**Hand-over note: limb-fitting clinic, powered arm for bone-anchored wearers**

The clinic fits people who have lost the left arm above the elbow and carry a titanium post in the bone, so no socket is worn. They want a powered prosthetic arm, from the post to the fingertips, steered by the stump's muscles. They build about 50 a year, each for one wearer, and service them at their own bench, where a broken finger must be exchangeable. It is a premium product.

- **Post (given):** 10.5 mm round, ending in a 15 mm square head, 13 mm high. Its end face lies 40 mm from the skin. At least 20 mm of post stays free for cleaning.
- The wearer puts the arm on and takes it off with the other hand, without tools.
- **Size:** elbow axis at most 110 mm beyond the post's end, fingertips at most 540 mm beyond that axis. Mass at most 2.5 kg.
- **Work:** 5 kg carried in the hand. The elbow bends at least 115°, and goes from straight to fully bent in 1.6 s.
- The wrist turns the hand with at least 2 N m, and the hand can also be set bent.
- Key grip, fingertip pinch, and 65 N round a 66 mm bottle.
- **Supply:** 14.8 V, largest motor 60 W, 12 hours a day. It is charged overnight in the arm from an isolated supply to IEC 60601-1.
- Nothing may drop when the power goes. One switch stops all drives.
- **The surgeon's limits in a fall:** 10 N m of twist about the post, 40 N m through the elbow.
- Stump about 90 mm across. Sweat, dust and splashes, no immersion.

We have the usual small medical-device shop: 3D printing, CNC machines, sheet work and gear cutting. Outside firms do casting, moulding, forging, hardening, coating, springs, textiles and circuit boards.

The designer's answer:

**1. What the payload and the bone ask**

- Lifting: 5 kg hooked in the fingers hangs about 0.39 m from the elbow, so 49 N × 0.39 m = 19 N m. The forearm and hand add about 3.5, so the elbow needs about 22.5 N m.
- Twist: with the upper arm level and the elbow bent, 5 kg at the palm twists the post with 49 N × 0.351 m = 17 N m. The surgeon allows 10. The arm must give way in that pose, so the clinic has to say what it must carry there, and teach wearers that limit.
- Fall: the elbow must slip above its own peak torque and below 40 N m.

**2. Gripping the post**

Two acetal half pucks close round the square head and stay on the post. A slit 7075 cup goes over them, and an eccentric lever draws it shut against disc springs with 820 N. A screwed collar would be simpler, but it needs a tool. Friction along the post is roughly π × 820 × 0.1 = 258 N, against 69 N for arm and load. That leaves out bending: the 5 kg alone ask 24 N m on a level arm, of which this friction holds about 258 × 0.0195 = 5, and the acetal round the head may see 6 × 24,000/(15 × 13²) = 57 MPa, near its yield. Cup wall and pucks must be worked out for it, and may need a deeper cup and metal pucks. The cup ends 24 mm from the skin.

**3. Twist release, then turntable**

The cup's 15 mm spigot turns in two bushes. Two hardened plungers, 130 N each, sit in a plate with twelve notches. At 16 mm radius they give 2 × 130 × 0.016 = 4.2 N m, and friction in the 45° notches lifts that to about 6. It clicks on to the next notch at about 8.5. A plain friction joint would also slip, but it would leave the arm standing at any angle.

Below it two ring halves, lined with cork, grip two flanges with about 5 N m, so the other hand can turn the upper arm. A pin stops it at ±100°, which lets plain slack leads cross.

**4. The elbow drive goes into the forearm**

The turntable lies 50 mm above the elbow axis and the elbow's ball takes 34 of that, so no motor fits above the joint.

- *Worm drive:* it would hold without current. At the brief's limits, 22.5 N m at 72°/s is 28 W. At a worm's efficiency of about 0.4 that asks 70 W, over the 60 allowed.
- *Chosen:* a 60 W brushless motor, roller no-back clutch, toothed belt 14:48 and flat strain wave reducer 120:1, together 411:1. It gives 0.087 N m × 411 × 0.67 = 24 N m at 96°/s, and 30 at peak. The clutch holds without current.

Two thin bearings, 6804 and 6702, carry the hinge, 50 mm apart. Lifting loads them with only about 65 N. A straight arm held out with the load across the hinge puts 22.5/0.05 = 450 N on each, which is near what the smaller one bears at rest. The outer cheek, 5 mm of 7075, takes all the torque through dowels.

The fall release sits after the reducer: a hardened drum turns in the output hub through a tolerance ring at 35 N m. On the motor side, a blow would first have to spin the rotor up through 411:1.

**5. Forearm and battery**

A printed nylon shell hangs on a 7075 frame by three M4 screws in ribs 14 mm thick. Four 18350 cells form an L beside and under the frame: 14.8 V × 1.2 Ah = 17.8 Wh.

**6. Wrist**

A motor on the axis would block the leads. So a 19 mm gearmotor stands 13 mm beside it and turns a hollow spindle through 12:40 gears, and a six-band plug on the axis allows endless turning. Torque is 5.6 mN m × 231 × 3.33 × 0.62 = 2.67 N m, rated at 2.65. A tolerance ring slips at 3.4 N m, below the 1.1 × 3.33 = 3.67 that the gearhead bears.

Flexion is set by hand in three places, 30° apart. In the elbow's own plane its slip limits a fingertip blow to 35/0.478 = 73 N, so the lock's tooth bears 73 × 172/11.1 = 1,130 N on 7.2 mm², or 157 MPa. The tooth is hardened steel, and its notch is 7075, which bears some 500.

**7. Hand**

One motor for four fingers would need a differential, and one fault would stop them all. I use six like drives: four fingers, thumb swing and thumb bend. Each has a 10 mm gearmotor at 64:1 and a worm pair at 27:1, for 1.4 mN m × 1,728 × 0.25 = 0.6 N m, and 1.45 in a grip. The worm's lead angle of 4.6° should hold the grip without current. Each wheel slips on its hub at 2.5 N m. A steel link bends the middle joint. Five drives stand on a 3 mm aluminium palm plate; the one that bends the thumb swings with it.

**8. Signals and leads**

Eight pods on an elastic band carry sixteen electrodes, and a ninth place carries the reference. Pod boards are potted against sweat. One lead plugs into the adapter. The trunk crosses the elbow through its hollow inner trunnion, and the thumb's leads cross both hinges on their axes.

**Making, at 50 a year**

- *Shells, covers and finger segments:* PA12, powder printed, since 50 a year pays for no moulds. Walls are mostly 1.8 to 3.2 mm, with brass inserts in the adapter's dome and the forearm.
- *Load-carrying metal:* 7075 and 6061, turned and milled. Many inside corners have radii of 2.1 or 3.2 mm for the cutter.
- *Notched plate, plungers, slip drum, worms, lock slide:* turned or milled soft, then hardened. Running seats are ground.
- *Wrist gear and pinion:* 16MnCr5, hobbed, with hardened teeth. The bronze worm wheels have a throat, so the mill generates their teeth.
- *Palm plate, links, tip cranks:* laser cut. Fitted holes are reamed or drilled in jigs.
- *Small pieces:* electrodes turned from 316, release hubs and link pins from bronze; pucks and cam saddle milled from acetal.
- *Pads, linings, band, gaiter:* cut from rubber, foam, cork, webbing and coated cloth. The key mat is moulded silicone.
- *Lock spring:* wound from stainless wire.
- *Bought:* implant parts, motors, clutch, reducer, belt, bearings, tolerance rings, battery pack, signal controller, coaxial plug, charging socket, screws. Bare boards come from outside.

**Assembly and service**

1. Build the elbow drive on its frame, proving the slip torque before the angle magnet is bonded on. Slide it in from the rear, screw it up from below and fit the elbow's cap.
2. Build the rotator and prove its slip both ways before the circlip goes on. Screw it into the forearm.
3. Plug the leads in through the battery hatch and close it.
4. Add cheeks, yoke head and elbow shells. Hub, cheeks and yoke head are reamed together and stay a set.
5. Build each finger on its own block, screw the blocks to the palm plate and the plate to the wrist. Add the palm shell and the thumb's drive, plug in the motors and close the back shell; the thumb's sleeve and gaiter come last. One screw couples the hand to the spindle.
6. Set the twist release, then join adapter and elbow with the ring halves, and set the ring's screws until it slips at 5 N m.

A finger is exchanged with its block: two screws and its plugs, once the hand's shells are off. The thumb's gaiter is bonded to the back shell and has to be peeled off first.

**Check against the brief**

- Free post: met, 24 mm.
- On and off with one hand: by lever and plug; to be tested with wearers.
- Elbow axis: met, 96 mm, still without the bending release. Fingertips: met, 478 mm.
- Mass: about 2.0 kg by estimate, perhaps 2.2, to which the bending release will add; to be weighed.
- 5 kg in the hand: not yet shown for lifting: 24 N m against 22.5 hangs on an assumed efficiency of 0.67, and below 0.63 it fails. The margin is thin, and flat reducers of this size are often rated for less in steady running; to be tested, and a shortfall asks for a higher belt ratio or a larger reducer. Nor is the clamp yet shown to hold the load on a level arm. Missed with the load held out sideways and the elbow bent: the turntable turns at about 5 N m, and at its stop the twist release gives. The forearm's own 3.5 N m would nearly use up a grip of 4, and one above 5 would come too near the release's 6: both torques hang on friction, and the ring must slip first. That holds up only (5 − 3.5)/0.351 = 4 N, or 0.4 kg, at the palm. The ring's springs are squeezed by only 3 − 2.74 = 0.26 mm, so 0.05 mm less takes off about 5 × 0.05/0.26 = 1 N m: its slip is to be proved on each arm, and again when the cork has settled.
- Elbow bend: met, 130°. Time: 130/96 = 1.35 s at steady speed; run-up to be tested.
- Wrist: met, 2.65 N m, and three flexion positions. 5 kg held more than about 65 mm beside the axis turns the hand.
- Key grip and pinch: the thumb's range covers both; to be tested. Bottle grip: 72 to 79 N by estimate; to be tested.
- Supply and motor: met, 14.8 V and 60 W.
- Twelve hours: met on paper with a new pack. Standby takes 1.05 W × 12 = 12.6 Wh, and 5.2 Wh remain, or about 230 elbow bends at 60 W, which is the shaft's power: the motor's losses take some off. Missed with a pack worn to 80%, which leaves only 1.6 Wh, or about 70 bends; to be tested. The draw at rest must fall to 0.75 W: 14.2 − 0.75 × 12 = 5.2 Wh, as with a new pack. The signal controller alone takes 0.4 W, so whether the boards can live on the rest must be measured.
- Charging: met, 1.2 Ah at 0.25 A takes about five hours. The socket takes an isolated 19 V medical supply.
- Power loss: met in the elbow, whose clutch holds 0.5 N m and sees at most 35/411 = 0.09. The wrist's clutch must hold up to the slip at 3.4 N m, which its maker has yet to confirm. The digits' worms alone hold as long as friction stays above about tan 4.6° = 0.08. Their thrust also rubs on the bushes, at a radius of 2 mm against the worm's 3.7, so that 0.08 × 3.7/(3.7 + 2) = 0.05 is enough, which grease and shaking can still come near; to be tested. A digit that creeps needs a no-back clutch like the wrist's and a larger hand, as under 2 mm lie free behind the little finger's motor. One button cuts all drives.
- Twist in a fall: 8.5 N m without bending; to be proved on each arm. With 24 N m of bending, the spigot's bushes, 13.5 mm apart, bear 24/0.0135 = 1,780 N each. At a friction of 0.1 that adds 2 × 1,780 × 0.1 × 0.0075 = 2.7 N m, and 11.2 is over the limit of 10: the spigot needs needle bearings or bushes further apart.
- Elbow in a fall: 35 N m in its own plane; to be proved. Missed for blows across that plane or on against a stop, which nothing releases. Between clamp and collar a release must give way to bending before the elbow sees 40 N m, yet hold 5 kg on a level arm, 49 × (0.39 + 0.09) = 24 N m, and the arm's own weight. It has to be worked out for the fully bent arm too, where a blow bends the clamp less than the elbow, and only 14 mm of length are left.
- Stump: met, all electrodes lie on an 88 mm circle, and the band stretches. With a head like the others', the reference, which has no pod under it, would lie on a 93 mm circle and miss a 90 mm stump, so its head is (92.6 − 87.8)/2 = 2.4 mm taller; its contact is to be tested.
- Splashes and dust: the digits' motors are sealed and the hand drains, but the elbow's motor is open inside its shells, the boards in arm and hand need a coating that isn't drawn yet, and dust can reach the worms through the open knuckles; to be tested, and what fails needs a seal or a cover.
- Exchangeable fingers: met, with the thumb's gaiter bonded anew.
- Cost: not costed.

Weak spots: when the elbow slips, ribs 10 mm thick would let the forearm's nylon see 35 of its 42 MPa, which is too near for printed nylon. At 14 mm it may see 35 × 10/14 = 25 MPa, an estimate to be tested. The wrist gears' flanks have a limited life while the gear slips; how many slips they stand must be worked out, to set when they are exchanged. A straight arm struck at the palm loads the post at the bone with 35 × 503/351 = 50 N m, about 470 MPa of titanium's 795.

The model below still lacks the bending release, a clamp and a twist release made for bending, and the lower draw. No arm may go to a wearer without the bending release, a clamp and a twist release that are right under bending, a passed test of the digits' and the wrist's hold and the clinic's sideways load; the lower draw can follow.

design.py (build123d, millimetres) builds the pieces and their assembly, and ends with product, the parts list, where each made piece names the folder of its shop programs. Its other words: bodies: what moves as one, the first standing still; joins: how the copies of a body hold; joints: a tree, each at 0 in the pose drawn; stops: copies that meet at the end of a range; loops: pins that close a linkage; couples: gears, screws, belts and cables; springs: their two ends; cables: drawn only; order: each copy with the way it comes from, and how far; show: about six seconds of the product at work; stands: false if it is held, hung or bolted down; mounted: what a wall, door or bench holds; slings: cloth or cord fast to two bodies; yearly: how many are made in a year; spec: the ratings, loads, sizes and flows of such a product; drives: what moves each axis; tools: tool points with their payload; unit: two parts of one bought reducer or screw; tolerances: datums, sizes and fits that matter, by piece. Part 1 of 5:

FILE: design.py
"""Bone-anchored myoelectric left arm: implant clamp, turntable, powered elbow, wrist rotator, flexion wrist and a six-motor hand."""

import math
from bisect import bisect
from functools import cache
from itertools import accumulate

from build123d import *


# ---------------------------------------------------------------- pose and ranges
ELBOW_HEIGHT, LEAN = 34, 20
ELBOW_POSE, ELBOW_MOST = 124, 130
TURNTABLE_MOST, WRIST_POSE, WRIST_MOST = 100, 6, 30
FINGER_POSE, FINGER_MOST = 63, 90
SWIVEL_POSE, SWIVEL_MOST = 95, 95
THUMB_POSE, THUMB_LEAST, THUMB_MOST = 32, 25, 112
CLAMP_TURN, PUCK_TURN, LEVER_OPEN = -40, -30, 103.4

# ---------------------------------------------------------------- holes and fits
CLEAR = {2: 2.4, 2.5: 2.9, 3: 3.4, 4: 4.5}
PITCH = {2: 0.4, 2.5: 0.45, 3: 0.5, 4: 0.7, 5: 0.8, 6: 1, 12: 1}  # M12 is the fine thread of panel switches
RUN, TIGHT, FINE, BOND, LEAD_IN = 0.05, 0.03, 0.02, 0.4, 0.3
SEAT, SMALL_SEAT = 0.012, 0.006  # m5 under a bearing's inner ring, k5 under a miniature one; outer rings slide into their bores
GRINDING = 0.2  # left on a diameter that is ground after hardening
INSERT_THREAD = {2: (3.5, 0.5), 2.5: (4.5, 0.5), 4: (6.5, 0.75)}  # outside of a self-tapping insert for plastics, and its pitch
INSERT_HOLE = {2: 3.1, 2.5: 4, 4: 5.8}  # the hole in which it cuts that thread

# ---------------------------------------------------------------- implant and clamp; heights are above the elbow axis
POST_D, POST_L, POST_HEAD, POST_HEAD_H, POST_HEAD_R, POST_Z = 10.5, 56, 15, 13, 3, 96  # square head
POST_HEX, POST_HEX_L = 11, 6  # keys the post in the fixture
FIXTURE_D, FIXTURE_L, FIXTURE_SOCKET_L = 16, 50, 18
CLAMP_Z, CLAMP_D, CLAMP_H, CLAMP_FLOOR, CLAMP_BORE = 91, 43, 21, 5, 39
PUCK_D, PUCK_GAP, PUCK_H, PUCK_LEAD_IN = CLAMP_BORE - 0.1, 0.4, CLAMP_H - CLAMP_FLOOR, 1
PUCK_POCKET = POST_Z + POST_HEAD_H - CLAMP_Z - CLAMP_FLOOR
PUCK_SCREW_Y, PUCK_SCREW_Z, PUCK_SCREW_SEAT, PUCK_HEAD_D = 12, 9, 7, 6.5  # counterbore to DIN 974-1
PUCK_KEY_R, PUCK_KEY_D, PUCK_KEY_H, PUCK_KEY_HOLE = 11.5, 5.6, 3.3, 3.1  # two screw heads on the cup's floor key the puck
LUG_REACH, LUG_W, LUG_R, SLIT_W, SLIT_END = 35, 14, 3, 2, 17
RELIEF_W, RELIEF_END = 1, 2  # saw cut that frees the wall from the floor
ROD_X, ROD_Z, ROD_L = -29, 13, 30
CLAMP_SPRINGS = (4.2, 10, 1.2, 2, 2.6)  # disc springs: bore, outside, thickness of a layer, layers, fitted height
CAM_D, CAM_H, CAM_Z, CAM_THROW, CAM_PAST, PIVOT_D = 11, 18, 2, 1, 18, 7
CAM_SLOT_W, CAM_SLOT_PAST = 4.4, 0.2
BLADE_T, BLADE_H, BLADE_FROM, BLADE_TO = 2.6, 7, 250, 282
SADDLE, SADDLE_T, SADDLE_R = (10, 2.8, 14), 2, 6.2  # the cam bears in its hollow
CAM_CENTRE = (-CAM_THROW * math.sin(math.radians(CAM_PAST)), CAM_THROW * math.cos(math.radians(CAM_PAST)))
PIVOT_Y = -(LUG_W / 2 + SADDLE_T + CAM_D / 2 + CAM_CENTRE[1])

# ---------------------------------------------------------------- torque release: it starts to give at 6 N m, and clicks on to the next notch at 8.5
NOTCHED_T, NOTCHES, NOTCH_R, NOTCH_D, NOTCH_DEPTH = 3.5, 12, 16, 5, 0.7  # the plate under the clamp
SPIGOT_D, NOTCHED_BORE, SPIGOT_THREAD, RETAINER_D, RETAINER_T = 15, 15.2, 12, 22, 2
SPIGOT_BUSH_D, SPIGOT_BUSH_L, SPIGOT_FLANGE_D, SPIGOT_FLANGE_T = 17, 5, 23, 1
PLUNGER_BORE, PLUNGER_L, PLUNGER_SCREW_L, PLUNGER_SET = 8.2, 5.7, 6, 0.5
PLUNGER_SPRINGS = (3.2, 8, 0.4, 14, 7)
TOWER_TOP, TOWER_HEAD_H, TOWER_BORE, TOWER_W = CLAMP_Z - NOTCHED_T - SPIGOT_FLANGE_T, 16.5, 39, 28  # the collar's bridge up to the clamp
SPIGOT_L = NOTCHED_T + TOWER_HEAD_H + 2 * SPIGOT_FLANGE_T + RUN

# ---------------------------------------------------------------- adapter and turntable
TOP_D, DOME_Z, DOME_WALL, DOME_SEAM_Z, DOME_GAP = 70, 54, 3.2, 6, 0.3
DOME = ((TOP_D / 2, 0), (34.8, 10), (34.3, 20), (32.4, 28), (28, 32.9), (21, 35.5))
DOME_SCREW_Y, DOME_BOSS_D, DOME_BOSS_H, SMALL_INSERT_L = 29.8, 7, 6, 4
BUTTON_Z, BUTTON_X, BUTTON_D, BUTTON_BEZEL, BUTTON_L = 15, -36.5, 12, 15, 14
BUTTON_NUT, BUTTON_NUT_X, BUTTON_PAD_D, BUTTON_PAD_Z = (14, 2), -29, 18, 11
LEAD_D, LEAD_TURN, LEAD_Z = 4.5, 15, 21
CUFF_PLUG_D, CUFF_PLUG_L, CUFF_SOCKET_L, CUFF_GUIDE_D = 6.6, 30, 5, 10
CUFF_KEY_DEPTH, CUFF_KEY_L, CUFF_GRIP_PITCH, CUFF_GRIPS, CUFF_TAIL_L = 1, 16, 2.4, 4, 3
CONTROLLER, CONTROLLER_Z, CONTROLLER_PAD = (34, 24, 10), 15.5, (28, 11, 1)
TABLE_Z, FLANGE_D, FLANGE_T, NECK_D, TABLE_BORE, TABLE_PILOT_L = 50, 54, 2.5, 50, 42, 2  # flanges
SKIRT_D, SKIRT_H = 65.6, 3
STOP_R, STOP_PIN_D, STOP_SLOT_W, STOP_SLOT_DEPTH = 23, 2, 2.5, 1.8
RING_H, RING_LIP_D, RING_GAP, RING_SCREW_Y, RING_SCREW_SEAT, RING_HEAD_D = 7.8, 50.6, 0.8, 31.3, 5.2, 6.2
LINING_T, LINING_SQUEEZE, LINING_ARC = 1, 0.2, 174
RING_SPRINGS = (3.2, 6, 0.6, 4, 2.74)  # 150 N on each screw, for a friction of about 5 N m; drawn flat, they lock the turntable

# ---------------------------------------------------------------- elbow yoke and its shells
ELBOW_OFFSET, BOSS_R, BOSS_IN, SHELL_WALL, SHELL_TOP, SHELL_LIP = 4, 24, 25.6, 1.8, 46, 2
BOSS = ((BOSS_R, 29), (22.6, 33), (14, 36.4), (0, 37.5))
UPPER = ((12, -35.5, 35.5, -26, 38.5, 2.5), (22, -35.5, 35.5, -28, 39, 2.4), (34, -35.2, 35.2, -30, 39, 2.2), (SHELL_TOP, -35, 35, -31, 39, 2))
CROOK = 14.5  # the shells' front face lies this far above the forearm's axis at full flexion
SHELL_SCREW_R, SHELL_SCREW_ANGLES = 30.5, (9, 90, 135)
YOKE_D, YOKE_NECK_H, YOKE_PLATE_T, YOKE_FRONT = 66, 6, 3.5, 26
YOKE_LUG_W, YOKE_LUG_H, YOKE_LUG_IN, YOKE_LUG_R = 22, 9, 18, 2
YOKE_WIRE, YOKE_WIRE_D, TRUNK_WAY_D = (9, 10), 10, 8  # the trunk's JST SH plug, 7.5 over its corners, passes
INPUT_BOARD_D, INPUT_BOARD_T, INPUT_SCREWS, INPUT_WASHER = 40, 1, ((-15, 0), (0, -15), (0, 15)), 0.5
INPUT_SOCKETS = {"button": (-6, -7), "supply": (-6, 0), "signal": (-6, 7), "service": (7, -7), "trunk": (9, 0)}
CHEEK_IN, CHEEK_T, CHEEK_R, CHEEK_SCREW_Z, CHEEK_HEAD_D, CHEEK_HEAD_H = 26, 5, 15, 35.5, 8, 2.3
CHEEK_DOWEL_D, CHEEK_DOWEL_L, CHEEK_DOWEL_X = 4, 12, 7.5
CHEEK_DOWEL_HOLE = CHEEK_DOWEL_D - FINE  # reamed through cheek and yoke head together
CHEEK_TOP = TABLE_Z - YOKE_NECK_H - YOKE_PLATE_T
CHEEK_NECK = ((-7, 28.5), (-7, CHEEK_TOP), (CHEEK_R, CHEEK_TOP))
INNER_THROAT = ((-9, 12), (2.5, 20.5))  # room for the shells' front wall
OUTER_NECK = ((-7.5, 19), (-5.5, 26.6), (-7.3, 28.2), (-7.3, CHEEK_TOP), (21, CHEEK_TOP), (24, 20), (15.2, 13.4))
OUTER_THROAT, OUTER_THROAT_R, CHEEK_WING_X, CHEEK_WING_T = (-6.6, 23.3), 4, 15.5, 3  # a thinner wing lies under the shell's curve
ELBOW_STOP, CHEEK_HUB_R = (20, 130), 14  # the outer cheek's shoulders, which lie at these angles round it, end the elbow's travel
ELBOW_OVERRUN = 20  # the straight arm can slip this much further before it meets its stop

SPLINE_D, SPLINE_Z, SPLINE_T, SPLINE_PCD, CUP_D = 60, -4, 5, 54, 43.2  # flat strain wave set of size 17
CUP_FACE, CUP_BOSS_D, CUP_BOSS_T, CUP_BORE, CUP_PCD = 8.5, 27.2, 1.7, 11, 19.5
WAVE_Z, WAVE_T, WAVE_BORE, WAVE_PCD, WAVE_FLANGE_D, WAVE_FLANGE_T = -3.5, 5, 15, 21, 30, 3
MAIN_BEARING, MAIN_BEARING_Z = (20, 32, 7), 18.5  # 6804
TRUNNION_BEARING, SHAFT_BEARING, NOSE_BEARING = (15, 21, 4), (6, 12, 4), (3, 7, 3)  # 6702, MR126, 683
HUB_FLANGE_END, HUB_STEP_D, HUB_SPIGOT_D, HUB_SPIGOT_L, HUB_BORE, HUB_PCD, HUB_THREAD = 17.2, 23, 8, 2, 5, 14, 6
HUB_DOWEL_D, HUB_DOWEL_L, HUB_BELL_D, HUB_BELL_FLOOR = 3, 10, 39, 15.3
HUB_DOWEL_HOLE = HUB_DOWEL_D - FINE  # reamed through outer cheek and hub together
SLIP_RING, SLIP_LIP_T = (32, 33.5, 6), 0.7  # tolerance ring between the reducer's output and the yoke
SLIP_CLIP, SLIP_STEM_PAST = (3.2, 7, 0.6), 2  # DIN 6799
DRUM_RING_D, DRUM_RING, DRUM_BAND, DRUM_ROOM_D, DRUM_ROOM_END = 62.4, (-5.5, 2.5), 10.5, 45, 9
DRUM_WAIST_D, DRUM_WAIST_BORE, DRUM_WAIST_END, DRUM_NOSE_D, DRUM_SHOULDER_D = 47.6, 43.8, 20.5, 40.4, 29.5
DRUM_LUG_BORE, DRUM_LUG_END, NOSE_FLOAT = 32.8, 30.5, 0.2
MAGNET_D, MAGNET_T, MAGNET_Z, PROBE_D, PROBE_L, PROBE_GAP = 43, 2, 15, 3.5, 6, 0.8
FRAME_Z, WEB_Z, FRAME_T, FRAME_Y, FRAME_BEAM_END, FRAME_END = -12, -7, 10, (-5, 25), 110, 152
FRAME_ROOM_D, FRAME_MOAT_D, FRAME_HEAD_D = 34, 66.4, 7.6
FRAME_SCREWS = ((37, -7, 5), (78, -8, 0), (104, -8, 0))  # x, z and depth of the head
FRAME_INSERTS, FRAME_POST_D, FRAME_POST_EDGE = (6, 8, 8), 12, 1.2  # their lengths, and the posts that they stand in
FRAME_WINDOW, FRAME_WINDOW_X = (26, 14), 135
FRAME_NOTCH_X, FRAME_NOTCH_Y, FRAME_CORNER_R = (70, 116), 12, 4.2  # the beam arches over the battery's foot
ARM_BOARD, ARM_BOARD_AT, ARM_BOARD_T = (84, 34), (159, 12.5), 1.6
ARM_BOARD_SCREWS, ARM_BOARD_BOSS_D = ((128.5, -1), (128.5, 21), (148, -1), (148, 21)), 6
ARM_SOCKETS = {"hand": (121, 5.3), "battery": (121, 21.5), "wrist": (127.8, 10), "index": (135.2, -1.2), "thermistor": (133.6, 5), "charge": (135.3, 25.5),
               "motor": (151, 10), "hall": (157, -1.3), "probe": (165.3, -1.3), "trunk": (174, -1.3)}  # the first six lie by the battery's hatch
MOTOR_AT, MOTOR_D, MOTOR_L, MOTOR_PCD, CLUTCH_L, CLUTCH_PILOT_D = (57.1, 10), 28, 24, 21, 10, 10
CLUTCH_RACE_D = 13.6
BELT_TEETH, BIG_TEETH, SMALL_TEETH, BELT_PITCH, BELT_W, BELT_T, BELT_Z = 90, 48, 14, 2, 6, 0.8, -19  # GT2
GUARD_Z, GUARD_T, GUARD_R, GUARD_RIM, GUARD_RIM_X, GUARD_WAY_W = -21.2, 0.8, (16.3, 8.3), 5, 22, 3
BELT_SET, MOTOR_WASHER = 0.6, 0.5  # the motor slides this far each way to tension the belt
PULLEY_Z, SHAFT_COLLAR_D, SHAFT_NECK_D, NOSE_COLLAR_D, FLAT_DEPTH, SHAFT_FLAT_END = -20, 7.6, 6, 4, 0.5, -12.5
TRUNNION_FLANGE_D, TRUNNION_FLANGE_T, TRUNNION_PCD, TRUNNION_CUP_D, TRUNNION_ROOM_D = 51, 3, 44, 38, 33
TRUNNION_FLOOR, TRUNNION_FLOOR_T, TRUNNION_BORE, TRUNNION_COLLAR_D = -23, 2, 11, 16.8
TRUNNION_PILOT_D, TRUNNION_PILOT_L, TRUNNION_GROOVE_W = 37, 1.2, 7
TRUNNION_WALL_END = 6  # cup and pilot end square here, beside the belt's opening

# ---------------------------------------------------------------- forearm; rows are x, y0, y1, z0, z1, fullness, height of the widest line
FOREARM_L, FOREARM_DROP, FOREARM_WALL, WRIST_D = 270, 10, 2, 50
BALL_R, BALL_HALF, BALL_N, BALL_SIDE, POCKET_R, SEAM = 34, 33, 2.3, 25, 24.8, 0.3
FOREARM = ((0, -BALL_HALF, BALL_HALF, -BALL_R, 13, (3, BALL_N), 0), (15, -33.5, 33.5, -37.5, 13, (3, 2.4), -2),
           (32, -34, 34, -41, 13.2, (3, 2.5), -5), (52, -35, 35, -42.5, 19, 2.6, -8), (75, -35, 35, -43.5, 25, (2.4, 2.6), -9),
           (105, -34, 34, -44.5, 27.5, (2.3, 2.6), -9), (140, -31, 31, -43.5, 25, (2.2, 2.4), -10), (175, -27.5, 27.5, -41.5, 20, 2.1, -11),
           (212, -25.5, 25.5, -38.5, 15.5, 2, -11), (245, -25, 25, -36, 15, 2, -10.5),
           (FOREARM_L, -WRIST_D / 2, WRIST_D / 2, -WRIST_D / 2 - FOREARM_DROP, WRIST_D / 2 - FOREARM_DROP, 2, -FOREARM_DROP))
CAP_SEAMS = (0, -22)  # two seams run across the elbow's cap at these heights
CAP_SCREW_ANGLES, CAP_SCREW_Y, CAP_BOSS_D = (100, 260), 6, 6.4
RIB_T, RIB_BACK, RIB_Z = 14, 5, 5.3  # ribs across the roof at the frame's posts; they start this far behind the screws, clear of the drive
RIB_SPAN, RIB_ARCH_R = 66, 10  # their ends arch down into the side walls
COVER_X, COVER_W, COVER_R, COVER_NOTCH, COVER_NOTCH_X = (7, 118), 46, 7, (14, 9), 120
COVER_SCREWS, COVER_TAB_T = ((18, 0, -37.9, -34.5), (COVER_NOTCH_X, 0, -42.4, -40.2)), 4.5  # x, y, height of the head and of the tab
CELL_D, CELL_L, PACK_WALL, PACK_BOARD_T = 18.5, 35, 1.25, 3  # 18350 cells, and the protection board beside them
PACK_L, PACK_FOOT = CELL_L + 7, (2 * (CELL_D + PACK_WALL) + PACK_BOARD_T, CELL_D + 2 * PACK_WALL)  # two cells lie side by side under the frame
PACK_COLUMN = (CELL_D + 2 * PACK_WALL + PACK_BOARD_T, 3 * CELL_D + 2 * PACK_WALL)  # two more are stacked on the outer one
PACK_R, PACK_EDGE_R, BATTERY_AT = 10, 3, (94, 21.8, -39)  # the place of its lower, outer edge
XT30_PITCH = 5  # between the pins of the pack's XT30 plug
BATTERY_PAD, BATTERY_PAD_Y, BATTERY_RIBS = (36, 10, 1), 6, (-8, 8)
PORT_X, PORT_Z, PORT_D, PORT_L = 140, -43.2, 9, 6

# ---------------------------------------------------------------- wrist rotator; z runs along the forearm from its end
WRIST_RING_D, WRIST_RING_H, ROTATOR_D, ROTATOR_L = 55, 7, 45.6, 12
ROTATOR_SKIRT_L, ROTATOR_SKIRT_BORE, ROTATOR_PLAY = 36, 42, 0.2
ROTATOR_SCREW_Z, ROTATOR_SCREW_ANGLES, ROTATOR_SCREW_R, ROTATOR_SPOT_D = -6, (195, 270, 345), 24.8, 6.2
WRIST_BEARING, WRIST_BEARING_Z, ROTATOR_SHOULDER_D = (17, 26, 5), (1, 0.5 - ROTATOR_L), 24  # 6803
SPINDLE_COLLAR_D, SPINDLE_END, SPINDLE_FLAT, SPINDLE_FLAT_W, SPINDLE_SEAT_D = 19.6, 18, 7, 5.8, 14
SOCKET_D, SOCKET_Z, PLUG_PIN_D, PLUG_STEM_D, PLUG_END = 8, (-3, 22), 5, 6, 18
WRIST_MODULE, WRIST_TEETH, PINION_TEETH, WRIST_GEAR_W, WRIST_GEAR_HUB, WRIST_GEAR_HUB_D, WRIST_BACKLASH = 0.5, 40, 12, 7, 4, 18, 0.04
WRIST_SLIP_RING, WRIST_SLIP_GAP = (13, SPINDLE_SEAT_D, 6), 1.5  # tolerance ring between the spindle and its gear
GEAR_PLAY, GEAR_FLOAT, GEAR_LEAD_IN = 0.03, 0.1, 0.5  # on the spindle's lands, at the ends of gear and ring, and over the ring's waves
SPINDLE_SHIM = (12, 18, 1)  # DIN 988
CIRCLIP_GROOVE_D, CIRCLIP_GROOVE_W, CIRCLIP_T, CIRCLIP_BACK, CIRCLIP_LUG, CIRCLIP_EYE, CIRCLIP_LUG_ANGLES = 11.5, 1.1, 1, 1.8, 3.3, 1.7, (6, 32)  # DIN 471 12 x 1
PINION_W, PINION_SHIFT, PINION_TURN = 7.5, 0.3, -90
PINION_HUB_D, PINION_HUB_L, PINION_NECK_D, PINION_NECK_L, PINION_STUB_D, PINION_BUSH_D = 6.8, 7, 5, 6, 4, 5.5  # the hob runs out over the neck
WRIST_CENTRES = WRIST_MODULE * (WRIST_TEETH + PINION_TEETH) / 2
MOUNT_D, MOUNT_T, MOUNT_LEG_H, MOUNT_LEG_D, MOUNT_HOLE, MOUNT_PCD, MOUNT_ANGLES = 41.6, 3, 21.5, 6, 2.6, 35, (60, 180, 300)
WRIST_MOTOR_D, WRIST_MOTOR_L, WRIST_MOTOR_PILOT, WRIST_MOTOR_SCREW, WRIST_SHAFT_D, WRIST_SHAFT_L = 19, 72, 10, 7.5, 4, 8.5
WRIST_MAGNET, WRIST_PROBE_R = (10, 16, 5), 7
MOUNT_Z = -ROTATOR_L - MOUNT_LEG_H - 2 * MOUNT_T

# ---------------------------------------------------------------- flexion wrist; x runs to the fingers from the flexion axis, y to the back of the hand
FLEX_X, FORK_D, FORK_X, FORK_EAR_Z, FORK_EAR_W, FORK_SCREW_X = 36, 44, (-27, -14), (10, 15), 16, -22.5  # fork
FLEX_PIN_D, TONGUE_R, TONGUE_EAR_Z, TONGUE_PAD_X, TONGUE_PAD_H = 5, 12, (5, 9.9), (13, 32), 7
TONGUE_SCREWS, TONGUE_STEP = ((17.3, -5.5), (17.3, 5.5), (28.5, -6), (28.5, 1)), (19.7, 4.7)  # the step clears the thumb's swivel
LOCK_Z, LOCK_T, LOCK_DEPTH, LOCK_BITE, LOCK_TRAVEL = 5.5, 4, 4, 1.8, 2.4
LOCK_TOOTH, LOCK_TAPER = 2.2, 6  # the tooth's tip, and the slant at which it wedges in its notch
LOCK_PIN_D, LOCK_PIN_L, LOCK_PIN_Z, LOCK_PINS = 2, 16, 2, ((-15.7, -11), (-15.7, 7))  # guide the slide at both ends
LOCK_SPOT_W, LOCK_SPOT_Z = 5, 17.5  # spot faces on the fork's rim, where the pins' holes start
LOCK_HOOK, LOCK_HOOK_T, LOCK_SHOULDER, LOCK_TOP, LOCK_ROOT_R, LOCK_RELIEF_R = -13.1, 2.5, 12, 19.5, 1.05, 1.2
LOCK_SPRING_D, LOCK_WIRE, LOCK_SPRING_AT, LOCK_SPRING_FLOOR = 4, 0.5, (-17, 2), 9.5
LOCK_BAR_W, LOCK_BAR_T, LOCK_STEP = 5.6, 2, (-21.2, 13.5)  # the slide's head under the button, and the fork's step on which it stops
LOCK_LEG_Z, LOCK_LEG_ROOT, LOCK_BARB, LOCK_BARB_H, LOCK_PLAY = (-6, 5), 25, 0.3, 1.2, 0.1  # the button's two snap legs
LOCK_BUTTON, LOCK_BUTTON_X, LOCK_BUTTON_TOP, LOCK_BUTTON_GAP, LOCK_RIM_W, LOCK_RIM_H = (25, 8), -16.5, 27.8, 0.5, 2.5, 0.8
CUFF_RING = ((26.6, -28), (27.2, -21), (26.3, -14), (24, -9), (20, -4))  # radius and x of the wrist cover's collar
BOOT, BOOT_END, BOOT_WALL = ((21, 0), (21, 13), (19, 21), (13, 25.4), (0, 26.5)), 12.5, 1.5

# ---------------------------------------------------------------- palm
HAND = ((-12, -21, 21, -26, 31, 2.5), (0, -22, 22.5, -28, 36.5, 2.6), (12, -22.5, 23.5, -31, 39.5, 2.8), (30, -21.5, 24, -36, 41.5, 3.2),
        (55, -20, 24, -41.5, 41.5, 3.5), (78, -17, 23, -44.5, 39.5, 4.2), (96, -13, 21, -44.5, 37.5, 4.6), (112, -10, 19.5, -43.5, 36.5, 4.6))
HAND_WALL, HAND_SEAM_Y, WINDOW_X, WINDOW_Z, WINDOW_R = 1.8, 7, 10.5, 27.6, 7
HEEL_Y = -17.5  # the shell is solid below this, between the wrist's window and the thumb's slot
THENAR = ((7, -6), (13.5, 0), (17, 10), (18.6, 20), (19.3, 30), (19.3, 41), (18.8, 52), (15, 60), (7, 65))  # radius and x of the ball of the thumb
THUMB_SLOT_X, THUMB_SLOT_Z, GAITER_R, GAITER_T, GAITER_FOLDS, GAITER_TAB = (21.3, 52.4), 7, (19.2, 17), 0.5, 6, 4
KNUCKLE_SEAM_X, BACK_COVER_X, BACK_COVER_Z, BACK_COVER_R, GROOVE_W, GROOVE_DEPTH = 79.5, 17, (-31, 32), 17, 0.8, 0.5
KNUCKLE_LIP_Y, KNUCKLE_FRONT, KNUCKLE_ARC, KNUCKLE_ARC_Z, KNUCKLE_ROUND = 9, 110.4, 150, 8, 10
PLATE_SCREWS, THENAR_SCREW, HAND_BOSS_D, HAND_SCREW_Y = ((66, -22), (70, 16.25), (20, -25)), (14.5, 33), 5.6, -9
HAND_SCREWS = (*PLATE_SCREWS, THENAR_SCREW)
PALM_PAD, PALM_PAD_AT, PALM_PAD_Y, PAD_T = (26, 30), (45, -12), -19, 1.5
PLATE_Y, PLATE_T, BRACE_T, BRACE_SPACER_D = -3, 3, 1, 4.5
PLATE_REAR = ((49, 34), (49, 15.5), (19, 15.5), (19, 10), (14, 10), (14, -10), (19, -10), (19, -22), (17, -24), (17, -28), (46, -28), (66, -39))
PLATE_WINDOWS = ((39, -16, 13), (57, 5, 12), (56, -11, 9))  # x, z and diameter
KEYS_AT, KEY_PITCH, KEY_D, PANEL, PANEL_Y, PANEL_T, MAT, MAT_T = (50.5, 4), 14, 10, (44, 19), 23.2, 1, (42, 17), 1
LAMPS, LAMP_D = ((-14, -7), (0, -7), (14, -7), (-7, 6), (7, 6)), 1.5
HAND_BOARD_Y, HAND_BOARD_T, SWITCH_H = 16, 1, 2
HAND_BOARD = ((28, -19), (71, -19), (71, 12), (65.5, 12), (65.5, 24), (28, 24), (28, 14), (26.5, 12.5), (26.5, -3.5), (28, -5))
HAND_BOARD_SCREWS = ((44.5, -5), (51.5, 19), (68.2, -3.2))
HAND_SOCKETS = {"wrist": (26.5, 4.5, 180), "thumb": (28, 19, 180), "middle": (43.5, 24, 90), "index": (60, 24, 90),
                "thumb swivel": (33, -19, 270), "little": (42.2, -19, 270), "ring": (51.4, -19, 270)}  # x, z and the way the mouth faces

# ---------------------------------------------------------------- digits; x runs from the knuckle to the tip
KNUCKLES = {"index": (96, 26), "middle": (98, 6.5), "ring": (96, -13), "little": (91, -32.5)}
SPLAY = {"little": 5}  # its motor follows the palm's taper
BLOCK_W, BLOCK_SLOT, BLOCK_X, BLOCK_WALL_X, BLOCK_BASE, BLOCK_CHEEK_R, BLOCK_ROOF, BLOCK_BEVEL = 16, 12, (-22, 9), -9.5, -0.4, 7.5, 6.5, 4.5
BLOCK_NOSE, BLOCK_SCREW_X, BLOCK_SCREW_Z, BLOCK_BROW = (6, 7.6), -16, 5.3, 2.5
KNUCKLE_Y = PLATE_Y + BRACE_T - BLOCK_BASE
DIGIT_MOTOR_D, DIGIT_MOTOR_X, DIGIT_SHAFT_D, DIGIT_SHAFT_L = 10, -11.5, 2.5, 6.5
DIGIT_MOTOR_PARTS, DIGIT_LEAD_ROOM = (16, 24, 5), 4  # gearhead, motor and encoder
DIGIT_MOTOR_L = sum(DIGIT_MOTOR_PARTS)
WORM_MODULE, WORM_PITCH_D, WORM_L, WORM_HUB_D, WORM_STUB_D, WORM_TIP, WHEEL_TEETH, WHEEL_W = 0.6, 7.4, 10, 5.5, 3, 0.45, 27, 4.5
WORM_BUSH_D, WORM_JOURNAL_D, REAR_BUSH_D = 5, 4, 9  # a bush at each end keeps side load and thrust off the gearhead's shaft
WORM_LEAD, WORM_Y = math.pi * WORM_MODULE, (WORM_PITCH_D + WORM_MODULE * WHEEL_TEETH) / 2
WHEEL_HELIX, WHEEL_BACKLASH, WHEEL_BORE = math.degrees(math.atan(WORM_MODULE / WORM_PITCH_D)), 0.06, 11
WHEEL_D = WORM_MODULE * (WHEEL_TEETH + 3)  # over the edges of its throat
RELEASE_D, RELEASE_W, DRIVE_PIN_D, DRIVE_PIN_R, AXLE_D = 10.4, WHEEL_W + 0.2, 2, 3.35, 3
RELEASE_RING = (RELEASE_D, WHEEL_BORE, 4)
EAR_R, EAR_HALF, EAR_END, WHEEL_ROOM_R = 7, 5.7, 9.6, 9.4
WHEEL_ROOM_W = RELEASE_W + 0.2  # the hub goes into the narrowest sintered slot; its spring pins keep it in place
PROXIMAL_L, MIDDLE_R, MIDDLE_HALF, TIP_EAR_R, FINGER_HALF, JOINT_GAP = 40, 7.4, 4.2, 7.8, 8, 0.4
PROXIMAL = ((EAR_END, -8.6, 8, -7.9, 7.9, 3.6), (20, -8.6, 8.3, -7.9, 7.9, 3.2), (31.8, -7.6, 7.8, -7.8, 7.8, 3.6))
DISTAL = ((3, -7.1, 7.1, -7.7, 7.7, 3.6), (11, -7.5, 7, -7.6, 7.6, 3.2), (20, -7.6, 5.8, -7.2, 7.2, 2.9), (34, -7.6, 3.4, -6.2, 6.2, 2.7))
PAD_BEND, PAD_BEND_R, PAD_CORNER_R = 30, 5, 4  # a pad's end slopes up to the tip, where finger and thumb meet flat
TIP_PAD, TIP_PAD_AT = (13.5, 8, 10), (12.5, -6.4)  # length of its flat and of its sloping end, width; where its back begins
CRANK_R, LINK_W, LINK_T, LINK_Z, LINK_HOLE = 5.5, 6, 1.2, 8.2, 2.5
CRANK_T, CRANK_TAIL, CRANK_TAIL_W = 2, 13, 6
PRINTED_HOLE, MIDDLE_BUSH_D, MIDDLE_BUSH_L = AXLE_D + 0.3, 5, 9
LINK_PIN_D, LINK_PIN_L, LINK_SHOULDER_D, LINK_SHOULDER_L, LINK_HEAD_D, LINK_HEAD_T = 2, 2, LINK_HOLE - TIGHT, 1.6, 4.4, 0.7
CRANK = CRANK_R * math.sqrt(0.5)
LINK_L = math.hypot(PROXIMAL_L, 2 * CRANK)
SWIVEL_AT, THUMB_AXLE, THUMB_ELBOW, THUMB_ARM_R = (28, PLATE_Y - BLOCK_BASE, 27), (31, -15), (13, -7), 5.5
THUMB_OFFSET = -10  # off the swivel's axis: swung out, the thumb meets the bent index; opposed, index and middle finger
THUMB = ((-9, -3.4, 20.4, -10.5, 10.5, 4.6), (6, -3.8, 20.8, -10.8, 10.8, 4.6), (22, -3.8, 20.6, -10.7, 10.7, 4.6), (46, -3, 19.6, -9.8, 9.8, 3.4),
         (62, -2.8, 19, -9.4, 9.4, 3.2), (80, 0, 17.4, -8.6, 8.6, 2.8))  # x runs to the tip
THUMB_CHEEK, THUMB_CHEEK_Z = ((0, 0), 9, (-14, 6), 6), (9.4, 11.2)  # covers the hinge and the leads that cross it
THUMB_PAD, THUMB_PAD_AT, THUMB_PAD_SLANT = (14, 9, 14), (-58, -1.6), 20
THUMB_WIRE, THUMB_WIRE_D, THUMB_GROOVE_D = (WORM_Y + 3.6, -4.6), 2.6, 2
THUMB_GROOVE = ((19, -15.1, -9.7), (15, -15.1, -7.9), (13.2, -15.1, -4), (13.2, -15.1, 2), (12.6, -13, 5), (10.6, -9, 5.2))  # for the leads, round the thumb's base

# ---------------------------------------------------------------- electrode cuff
CUFF_Z, CUFF_TURN, CUFF_TILT, CUFF_D, CUFF_W, CUFF_T = 193, -43, -10, 100, 37, 1.5
HEM, HEM_SEAM = 2.5, 0.3
PODS, POD_PHASE, POD, POD_H, POD_BASE_T, POD_SPLIT, POD_EDGE, POD_FULLNESS = 8, 20, (16, 49), 4.4, 2.6, -2.3, 1.2, 2.6
POD_BOARD, POD_BOARD_T, POD_BOARD_R, POD_ROOM_H, LEAD_POD = (11, 28), 1, 2.5, 3.3, 2
POD_CHIP, POD_CHIPS = (3.8, 3.8, 1), {"U1": (0, 4.9), "U2": (0, -5)}  # size with the solder joints, and places
POD_PASSIVE, POD_PASSIVES = (0.7, 1.6, 0.6), {"R1": (-2.8, 3), "C3": (-2.8, 5), "C4": (-2.9, -6), "R4": (4, 9), "C1": (4, 7), "R2": (2.8, 5),
                                              "R5": (4, -9), "C2": (4, -7), "R3": (2.8, 3), "R6": (4, -3), "R7": (-4, 3), "C5": (-4, -4)}
POTTING_FLOOR, POTTING_RIM, POTTING_HOLE = 0.8, 0.5, 2  # compound under and round the board, and the hole for the needle
ELECTRODE_PITCH, ELECTRODE_D, ELECTRODE_H, ELECTRODE_L, RIBBON_HOLE, RIBBON_W = 21.5, 9, 2, 7.2, 3, 5
ELECTRODE_NECK_D = 3.6  # the nut draws the board on this neck, metal on metal, and not on the webbing
REFERENCE_ANGLE, REFERENCE_L, LEAD_NOSE_Z, LEAD_NOSE_END = POD_PHASE + 180 / PODS, 1.6, 2.6, 26
BAND_ROOM_W, LEAD_SLOT_W = CUFF_W + 0.4, 3.6  # over the band the lead's bore is open below


# ---------------------------------------------------------------- shapes that several pieces share

MIN = (Align.CENTER, Align.CENTER, Align.MIN)
CUT, KEEP = Mode.SUBTRACT, Mode.INTERSECT
X, Y, Z = Vector(1, 0, 0), Vector(0, 1, 0), Vector(0, 0, 1)
FAR = 400


def section(x, y0, y1, z0, z1, n, mid):
    """The outline across X at x: y0 to y1 wide at height mid, z0 to z1 high; n (above, below): 2 an ellipse, 6 nearly square."""
    y, half, edges = (y0 + y1) / 2, (y1 - y0) / 2, []
    for high, power in zip((z1 - mid, z0 - mid), n):
        turns = [k * math.pi / 400 for k in range(401)]
        rise = [abs(math.sin(t)) ** (2 / power) if 0 < k < 400 else 0 for k, t in enumerate(turns)]
        fine = [Vector(x, y + half * math.copysign(abs(math.cos(t)) ** (2 / power), math.cos(t)), mid + high * r) for t, r in zip(turns, rise)]
        run = [0, *accumulate((b - a).length for a, b in zip(fine, fine[1:]))]
        spots = [(bisect(run, s := run[-1] * k / 12) - 1, s) for k in range(1, 12)]
        points = [fine[0], *(fine[i] + (fine[i + 1] - fine[i]) * ((s - run[i]) / (run[i + 1] - run[i])) for i, s in spots), fine[-1]]
        ways = [Vector(0, 0, math.copysign(run[-1] / 12, way * high)) for way in (1, -1)]
        edges.append(Edge.make_spline(points, ways, parameters=list(range(13)), scale=False))
    return Wire(edges)


def domed(row, depth):
    """Rows that close an end over depth."""
    x, y0, y1, z0, z1, n, mid = row
    y = (y0 + y1) / 2
    return [(x + depth * (1 - math.sqrt(1 - f * f)), y + (y0 - y) * f, y + (y1 - y) * f, mid + (z0 - mid) * f, mid + (z1 - mid) * f, n, mid)
            for f in (0.15, 0.3, 0.45, 0.6, 0.75, 0.87, 0.95, 1)]


def even(rows, count):
    """Rows at even steps, on curves that pass through the given ones and never overshoot them."""
    flat = [(*r[:5], *(r[5] if isinstance(r[5], tuple) else (r[5], r[5])), r[6]) for r in rows]
    steps = [math.hypot(b[0] - a[0], max(abs(v - u) for u, v in zip(a[1:5], b[1:5]))) for a, b in zip(flat, flat[1:])]
    rates = [[(v - u) / h for u, v in zip(a, b)] for a, b, h in zip(flat, flat[1:], steps)]
    slopes = [rates[0], *([2 * p * q / (p + q) if p * q > 0 else 0 for p, q in zip(a, b)] for a, b in zip(rates, rates[1:])), rates[-1]]
    out = []
    for i in range(count):
        s, k = i * sum(steps) / (count - 1), 0
        while k < len(steps) - 1 and s > steps[k]:
            s, k = s - steps[k], k + 1
        t, h = s / steps[k], steps[k]
        r = [(1 + 2 * t) * (1 - t) ** 2 * a + t * (1 - t) ** 2 * h * p + t * t * (3 - 2 * t) * b + t * t * (t - 1) * h * q
             for a, b, p, q in zip(flat[k], flat[k + 1], slopes[k], slopes[k + 1])]
        out.append((*r[:5], (r[5], r[6]), r[7]))
    return out


@cache
def body(rows, wall=0.0, tip=0, count=14, upright=False):
    """A smooth solid along X through rows (x, y0, y1, z0, z1, n, mid). With wall: the room inside, open at both ends.
    tip: the depth of a dome that closes the last row. upright: the rows run along Z, and their z is X."""
    rows = [(*r[:6], r[6] if len(r) > 6 else (r[3] + r[4]) / 2) for r in rows]
    if wall:
        near = [(rows[max(k - 1, 0)], rows[min(k + 1, len(rows) - 1)]) for k in range(len(rows))]
        rows = [(r[0], *(r[i] + wall * math.hypot(1, (b[i] - a[i]) / (b[0] - a[0])) * (1 if i % 2 else -1) for i in range(1, 5)), *r[5:])
                for r, (a, b) in zip(rows, near)]
        rows = [(rows[0][0] - 1, *rows[0][1:]), *rows[1:-1], (rows[-1][0] + 1, *rows[-1][1:])]
    if tip:
        rows = rows[:-1] + domed(rows[-1], -tip)[::-1]
    plane = Plane.ZY.rotated((0, 0, 180)) if upright else Plane.XY
    return Solid.make_loft([plane * section(*r) for r in even(rows, count)])


def profile(*points):
    """The half section of a round piece about Z, from (radius, z) corners; a third number is a corner's chamfer."""
    corners = []
    for before, here, after in zip(points[-1:] + points[:-1], points, points[1:] + points[:1]):
        at = Vector(*here[:2])
        corners += [at + (Vector(*p[:2]) - at).normalized() * here[2] for p in (before, after)] if len(here) > 2 else [at]
    return Plane.XZ * Face(Wire.make_polygon(corners))


def curved(*points, foot, ways=None):
    """The half section of a dome about Z: a smooth curve through (radius, z) points, closed by the straight corners in foot."""
    curve = Edge.make_spline([Vector(*p) for p in points], ways)
    return Plane.XZ * Face(Wire([curve, *Wire.make_polygon([points[-1], *foot, points[0]], close=False).edges()]))


def brick(x, y, z):
    """A box from three (from, to) spans."""
    return Solid.make_box(x[1] - x[0], y[1] - y[0], z[1] - z[0], Plane((x[0], y[0], z[0])))


def rod(d, start, way, length):
    """A cylinder of diameter d from a point along a direction."""
    return Solid.make_cylinder(d / 2, length, Plane(start, z_dir=way))


def sunk(d, start, way, length):
    """A clearance hole for an ISO 10642 screw of size d, with its countersink."""
    head, hole = 2.24 * d, CLEAR[d]
    return rod(hole, start, way, length).fuse(Solid.make_cone(head / 2, hole / 2, (head - hole) / 2, Plane(start, z_dir=way)))


def seat(d, start, way, length, lead=LEAD_IN):
    """A bore with a lead-in at its mouth."""
    return rod(d, start, way, length).fuse(Solid.make_cone(d / 2 + lead, d / 2, lead, Plane(start, z_dir=way)))


def drilled(d, depth):
    """How deep the core hole of a blind thread goes."""
    return depth + 3 * PITCH[d]


def tapped(d, start, way, depth):
    """A blind tapped hole with its core hole."""
    return rod(d, start, way, depth).fuse(rod(d - PITCH[d], start, way, drilled(d, depth)))


def rounded(corners, radius):
    """A polygon with all its corners rounded."""
    face = Face(Wire.make_polygon([Vector(*p) for p in corners]))
    face = face if face.normal_at().Z > 0 else -face
    return face.fillet_2d(radius, face.vertices())


def capsule(a, ra, b, rb):
    """The outline round two circles: centres a and b, radii ra and rb."""
    way = Vector(*b) - Vector(*a)
    turn = math.degrees(math.atan2(way.Y, way.X))
    spread = math.degrees(math.acos((ra - rb) / way.length))
    first = [Vector(*a) + polar(ra, angle) for angle in (turn + spread, turn + 180, turn - spread)]
    second = [Vector(*b) + polar(rb, angle) for angle in (turn - spread, turn, turn + spread)]
    return Face(Wire([Edge.make_three_point_arc(*first), Edge.make_line(first[2], second[0]),
                      Edge.make_three_point_arc(*second), Edge.make_line(second[2], first[0])]))


def sector(first, last, radius=30):
    """The slice of a disc between two angles."""
    rim = [Vector(*polar(radius, angle)) for angle in (first, (first + last) / 2, last)]
    return Face(Wire([Edge.make_line((0, 0), rim[0]), Edge.make_three_point_arc(*rim), Edge.make_line(rim[2], (0, 0))]))


def involute(module, teeth, backlash, shift=0.0, root_flare=0.3):
    """The outline of a gear with 20 degree teeth, one of them on +X; shift and root_flare are in modules."""
    pitch = module * teeth / 2
    base, tip, root = pitch * math.cos(math.radians(20)), pitch + (1 + shift) * module, pitch - (1.25 - shift) * module
    thick = module * (math.pi / 2 + 2 * shift * math.tan(math.radians(20))) - backlash
    roll = lambda r: math.tan(a := math.acos(base / r)) - a
    half = lambda r: math.degrees(thick / (2 * pitch) + roll(pitch) - roll(max(r, base)))
    waist = pitch + shift * module
    flank = [(r, half(r) + math.degrees(flare * module / r)) for r, flare in
             ((root, root_flare), (root + module / 4, root_flare / 4), ((root + waist) / 2, 0), (waist, 0), ((waist + tip) / 2, 0), (tip, 0))]
    edges = []
    for k in range(teeth):
        at, step = 360 * k / teeth, 360 / teeth
        up, down = [Vector(*polar(r, at - off)) for r, off in flank], [Vector(*polar(r, at + off)) for r, off in flank[::-1]]
        edges += [Edge.make_spline(up), Edge.make_line(up[-1], down[0]), Edge.make_spline(down),
                  Edge.make_line(down[-1], Vector(*polar(root, at + step - flank[0][1])))]
    return Face(Wire(edges))


def housed(bearing):
    """The bore into which a bearing's outer ring slides."""
    return bearing[1] + FINE


def polar(radius, angle):
    return radius * math.cos(math.radians(angle)), radius * math.sin(math.radians(angle))


def along(start, way):
    """The place of a piece whose Z axis points along way."""
    return Location(Plane(start, z_dir=way))


def forearm_at(flexion):
    """The forearm's place in the upper arm: X to the wrist, Y outward, Z to the front."""
    return Location(Plane((0, 0, 0), x_dir=-Z, z_dir=-X)) * Rot(0, -flexion, 0)

# ---------------------------------------------------------------- implant and clamp

def make_fixture():
    bore = (POST_D + FINE) / 2
    with BuildPart() as fixture:
        revolve(profile((bore, 0), (FIXTURE_D / 2, 0, 0.5), (FIXTURE_D / 2, FIXTURE_L, 2), (0, FIXTURE_L), (0, 32), (2.5, 32),
                        (2.5, FIXTURE_SOCKET_L), (bore, FIXTURE_SOCKET_L)), Axis.Z)
        with BuildSketch():
            RegularPolygon((POST_HEX + FINE) / 2, 6, major_radius=False)
        extrude(amount=POST_HEX_L + 0.5, mode=CUT)
    return fixture.part


def make_abutment():
    """The shank runs into the fixture at its full size."""
    with BuildPart() as abutment:
        with BuildSketch():
            RectangleRounded(POST_HEAD, POST_HEAD, POST_HEAD_R)
        extrude(amount=POST_HEAD_H)
        Cylinder(POST_D / 2, POST_L + FIXTURE_SOCKET_L, align=MIN)
        with BuildSketch(Plane.XY.offset(POST_L)):
            RegularPolygon(POST_HEX / 2, 6, major_radius=False)
        extrude(amount=POST_HEX_L)
        Cylinder(2.65, FAR, mode=CUT)
        Cylinder(4.5, 5, align=MIN, mode=CUT)
    return abutment.part


def make_puck_half():
    """Two screws close the halves round the abutment's head, so that the puck stays on the post when the arm is off."""
    with BuildPart() as puck:
        revolve(profile((POST_D / 2, 0), (PUCK_D / 2, 0, PUCK_LEAD_IN), (PUCK_D / 2, PUCK_H), (POST_D / 2, PUCK_H)), Axis.Z)
        with BuildSketch():
            RectangleRounded(POST_HEAD, POST_HEAD, POST_HEAD_R)
        extrude(amount=PUCK_POCKET, mode=CUT)
        with GridLocations(0, 2 * PUCK_KEY_R, 1, 2):
            Cylinder(PUCK_KEY_D / 2, PUCK_KEY_H, align=MIN, mode=CUT)
        add([rod(CLEAR[3], (0, PUCK_SCREW_Y, PUCK_SCREW_Z), X, PUCK_D), rod(PUCK_HEAD_D, (PUCK_SCREW_SEAT, PUCK_SCREW_Y, PUCK_SCREW_Z), X, PUCK_D),
             rod(3, (0, -PUCK_SCREW_Y, PUCK_SCREW_Z), X, PUCK_D)], mode=CUT)
        split(bisect_by=Plane.YZ.offset(PUCK_GAP / 2))
    return puck.part


PUCK_KEYS = [polar(PUCK_KEY_R, PUCK_TURN - CLAMP_TURN + angle) for angle in (90, 270)]


def make_clamp_body():
    """A slit cup with two lugs; its spigot turns in the adapter when the release slips."""
    with BuildPart() as clamp:
        Cylinder(CLAMP_D / 2, CLAMP_H, align=MIN)
        revolve(profile((0, -SPIGOT_L), ((SPIGOT_D - TIGHT) / 2, -SPIGOT_L, LEAD_IN), ((SPIGOT_D - TIGHT) / 2, 0), (0, 0)), Axis.Z)
        with BuildSketch(Plane.XY.offset(CLAMP_FLOOR + RELIEF_W)) as plan:
            Circle(CLAMP_D / 2)
            with Locations((-LUG_REACH / 2, 0)):
                Rectangle(LUG_REACH, LUG_W)
            fillet(plan.vertices().filter_by(lambda v: v.X < -1), LUG_R)
        extrude(amount=CLAMP_H - CLAMP_FLOOR - RELIEF_W)
        add([seat(CLAMP_BORE, (0, 0, CLAMP_H), -Z, PUCK_H), tapped(6, (0, 0, -SPIGOT_L), Z, SPIGOT_THREAD)], mode=CUT)
        add(brick((-FAR, -SLIT_END), (-SLIT_W / 2, SLIT_W / 2), (0, FAR)), mode=CUT)
        add(brick((-FAR, -RELIEF_END), (-FAR, FAR), (CLAMP_FLOOR, CLAMP_FLOOR + RELIEF_W)), mode=CUT)
        add(rod(CLEAR[4], (ROD_X, -LUG_W, ROD_Z), Y, 2 * LUG_W), mode=CUT)
        with Locations(*PUCK_KEYS):
            Cylinder(PUCK_KEY_HOLE / 2, FAR, mode=CUT)
    return clamp.part


def make_lever():
    """An eccentric on the pivot; shut, it lies past centre with its blade on the clamp."""
    centre, inner, outer = Vector(-ROD_X, -PIVOT_Y), CLAMP_D / 2, CLAMP_D / 2 + BLADE_T
    on = lambda radius, angle: centre + polar(radius, angle)
    with BuildPart() as lever:
        with BuildSketch() as plan:
            add(capsule(CAM_CENTRE, CAM_D / 2, tuple(on(inner + BLADE_T / 2, BLADE_FROM))[:2], BLADE_T / 2))
            with Locations(centre):
                SlotArc(Edge.make_circle(inner + BLADE_T / 2, start_angle=BLADE_FROM, end_angle=BLADE_TO), BLADE_T)
                Circle(inner, mode=CUT)
            fillet(plan.vertices().sort_by_distance(on(outer, BLADE_FROM))[0], 8)
        extrude(amount=BLADE_H)
        with Locations(CAM_CENTRE):
            Cylinder(CAM_D / 2, CAM_H, align=MIN)
        Cylinder(PIVOT_D / 2, FAR, mode=CUT)
        with Locations(Rot(0, 0, 135)):
            add(brick((-CAM_SLOT_PAST, CAM_D), (-CAM_D, CAM_D), (ROD_Z - CAM_Z - CAM_SLOT_W / 2, ROD_Z - CAM_Z + CAM_SLOT_W / 2)), mode=CUT)
    return lever.part


PIVOT = ((0, 0), ((PIVOT_D - RUN) / 2, 0, LEAD_IN), ((PIVOT_D - RUN) / 2, CAM_H, LEAD_IN), (0, CAM_H))


def make_lever_pivot():
    with BuildPart() as pivot:
        revolve(profile(*PIVOT), Axis.Z)
        add(rod(4, (0, -PIVOT_D, ROD_Z - CAM_Z), Y, 2 * PIVOT_D), mode=CUT)
    return pivot.part


def make_cam_saddle():
    """Lies on the lug at y = 0."""
    width, thick, high = SADDLE
    with BuildPart() as saddle:
        with BuildSketch(Plane.XY.offset(-high / 2)):
            Rectangle(width, thick, align=(Align.CENTER, Align.MAX))
            with Locations((0, -SADDLE_T - SADDLE_R)):
                Circle(SADDLE_R, mode=CUT)
        extrude(amount=high)
        add(rod(CLEAR[4], (0, 0, 0), -Y, thick), mode=CUT)
    return saddle.part


def make_notched_ring():
    """A hard plate under the clamp, with a ring of conical notches for the two plungers."""
    with BuildPart() as ring:
        with BuildSketch():
            Circle(CLAMP_D / 2)
            Circle(NOTCHED_BORE / 2, mode=CUT)
            with GridLocations(0, 2 * PUCK_KEY_R, 1, 2):
                Circle(1.5, mode=CUT)
        extrude(amount=NOTCHED_T)
        with PolarLocations(NOTCH_R, NOTCHES, 180 / NOTCHES):
            add(seat(NOTCH_D, (0, 0, 0), Z, NOTCHED_T, NOTCH_DEPTH), mode=CUT)
    return ring.part


def plunger_corners(stock=0.0):
    radius = (PLUNGER_BORE - TIGHT + stock) / 2
    return ((0, -PLUNGER_L), (radius, -PLUNGER_L, LEAD_IN + stock / 2), (radius, NOTCH_D / 2 - radius), (NOTCH_D / 2, 0), (0, 0))


def make_plunger():
    """Its cone fills a notch, and so leaves the arm no play."""
    with BuildPart() as plunger:
        revolve(profile(*plunger_corners()), Axis.Z)
    return plunger.part


def make_spigot_bush():
    with BuildPart() as bush:
        revolve(profile((SPIGOT_D / 2, SPIGOT_FLANGE_T, LEAD_IN), (SPIGOT_FLANGE_D / 2, SPIGOT_FLANGE_T), (SPIGOT_FLANGE_D / 2, 0), ((SPIGOT_BUSH_D + RUN) / 2, 0),
                        ((SPIGOT_BUSH_D + RUN) / 2, SPIGOT_FLANGE_T - SPIGOT_BUSH_L, LEAD_IN), (SPIGOT_D / 2, SPIGOT_FLANGE_T - SPIGOT_BUSH_L)), Axis.Z)
    return bush.part


# ---------------------------------------------------------------- adapter

DOME_SCREWS = [(0, side * DOME_SCREW_Y) for side in (-1, 1)]


def plug_key(play):
    """The cuff plug's section: round, with a flat on top."""
    with BuildSketch() as key:
        Circle((CUFF_PLUG_D + play) / 2)
        with Locations((0, (CUFF_PLUG_D + play) / 2 - CUFF_KEY_DEPTH)):
            Rectangle(FAR, FAR, align=(Align.CENTER, Align.MIN), mode=CUT)
    return key.sketch


def make_adapter_dome():
    """A cover that carries no load; a keyed funnel leads the cuff's plug to its socket."""
    top, skirt, neck, room = DOME[-1][1], SKIRT_D / 2 + DOME_GAP, CLAMP_D / 2 + DOME_GAP, TOP_D / 2 - DOME_WALL
    guide, lid = Rot(0, 0, LEAD_TURN) * Pos(0, 0, LEAD_Z) * Location(Plane.YZ), TOWER_W / 2 + CONTROLLER_PAD[2] + CONTROLLER[2] + BOND
    with BuildPart() as dome:
        revolve(curved(*DOME, foot=[(0, top), (0, 0)]), Axis.Z)
        with BuildSketch(Plane.XY.offset(DOME_SEAM_Z)):
            Circle(TOP_D)
            Circle(TOP_D / 2 - GROOVE_DEPTH, mode=CUT)
        extrude(amount=-GROOVE_W, mode=CUT)
        with Locations(along((BUTTON_X - 1, 0, BUTTON_Z), X)):
            Cone(BUTTON_BEZEL / 2 + 1.5, BUTTON_BEZEL / 2 + 7, 9, align=MIN)
        revolve(profile((0, 0), (skirt, 0), (skirt, SKIRT_H), (room, SKIRT_H + 2), (room, 22), (29.8, 27.5), (27, 30.4), (neck, 32.6), (neck, top + 1), (0, top + 1)), Axis.Z, mode=CUT)
        with Locations(*[(x, y, SKIRT_H) for x, y in DOME_SCREWS]):
            Cylinder(DOME_BOSS_D / 2, DOME_BOSS_H, align=MIN)
            Cylinder(INSERT_HOLE[2] / 2, DOME_BOSS_H, align=MIN, mode=CUT)
        add(rod(BUTTON_PAD_D, (BUTTON_NUT_X, 0, BUTTON_Z), -X, 3.6).intersect(brick((-FAR, 0), (-FAR, FAR), (BUTTON_PAD_Z, FAR))))
        add(rod(BUTTON_D + BOND, (BUTTON_X, 0, BUTTON_Z), X, 12), mode=CUT)
        add(rod(BUTTON_BEZEL + 2 * BOND, (BUTTON_X, 0, BUTTON_Z), -X, 3), mode=CUT)
        add(guide * rod(CUFF_GUIDE_D, (0, 0, lid), Z, room + BOND - lid))
        extrude(guide * Pos(0, 0, lid) * plug_key(BOND), CUFF_KEY_L, mode=CUT)
        with Locations(guide * Pos(0, 0, room)):
            Cone(CUFF_PLUG_D / 2 - CUFF_KEY_DEPTH, CUFF_GUIDE_D / 2, DOME_WALL, align=MIN, mode=CUT)
    return dome.part


def make_power_button():
    with BuildPart() as button:
        revolve(profile((0, 1.6), (4.4, 1.6, 0.4), (4.4, 0.4), (5.4, 0.4), (5.4, 1.4), (BUTTON_BEZEL / 2, 1.4, 0.6), (BUTTON_BEZEL / 2, 0),
                        (BUTTON_D / 2, 0), (BUTTON_D / 2, -BUTTON_L, 0.5), (0, -BUTTON_L)), Axis.Z)
    return button.part


def make_cuff_plug():
    """Moulded on the cuff's lead. Its grooved half stands out of the dome for finger and thumb; a flat clocks its contacts."""
    r = CUFF_PLUG_D / 2
    with BuildPart() as plug:
        revolve(profile((0, 0), (r, 0, 0.5), (r, CUFF_PLUG_L - CUFF_TAIL_L), ((LEAD_D + BOND) / 2, CUFF_PLUG_L), (0, CUFF_PLUG_L)), Axis.Z)
        add(brick((-r, r), (r - CUFF_KEY_DEPTH, FAR), (0, CUFF_KEY_L)), mode=CUT)
        with Locations(*[(0, 0, CUFF_KEY_L + CUFF_GRIP_PITCH * k) for k in range(1, CUFF_GRIPS + 1)]):
            Torus(r + LEAD_IN, GROOVE_W, mode=CUT)
    return plug.part


def make_signal_controller():
    """The keyed socket for the cuff's plug lies in its lid."""
    with BuildPart() as controller:
        with BuildSketch():
            RectangleRounded(*CONTROLLER[:2], 4)
        extrude(amount=CONTROLLER[2])
        extrude(Pos(0, LEAD_Z - CONTROLLER_Z, CONTROLLER[2]) * plug_key(BOND / 2), -CUFF_SOCKET_L, mode=CUT)
        chamfer(controller.faces().sort_by(Axis.Z)[-1].inner_wires()[0].edges(), LEAD_IN)
    return controller.part


def make_controller_pad():
    with BuildPart() as pad:
        with BuildSketch():
            RectangleRounded(*CONTROLLER_PAD[:2], 2)
        extrude(amount=CONTROLLER_PAD[2])
    return pad.part
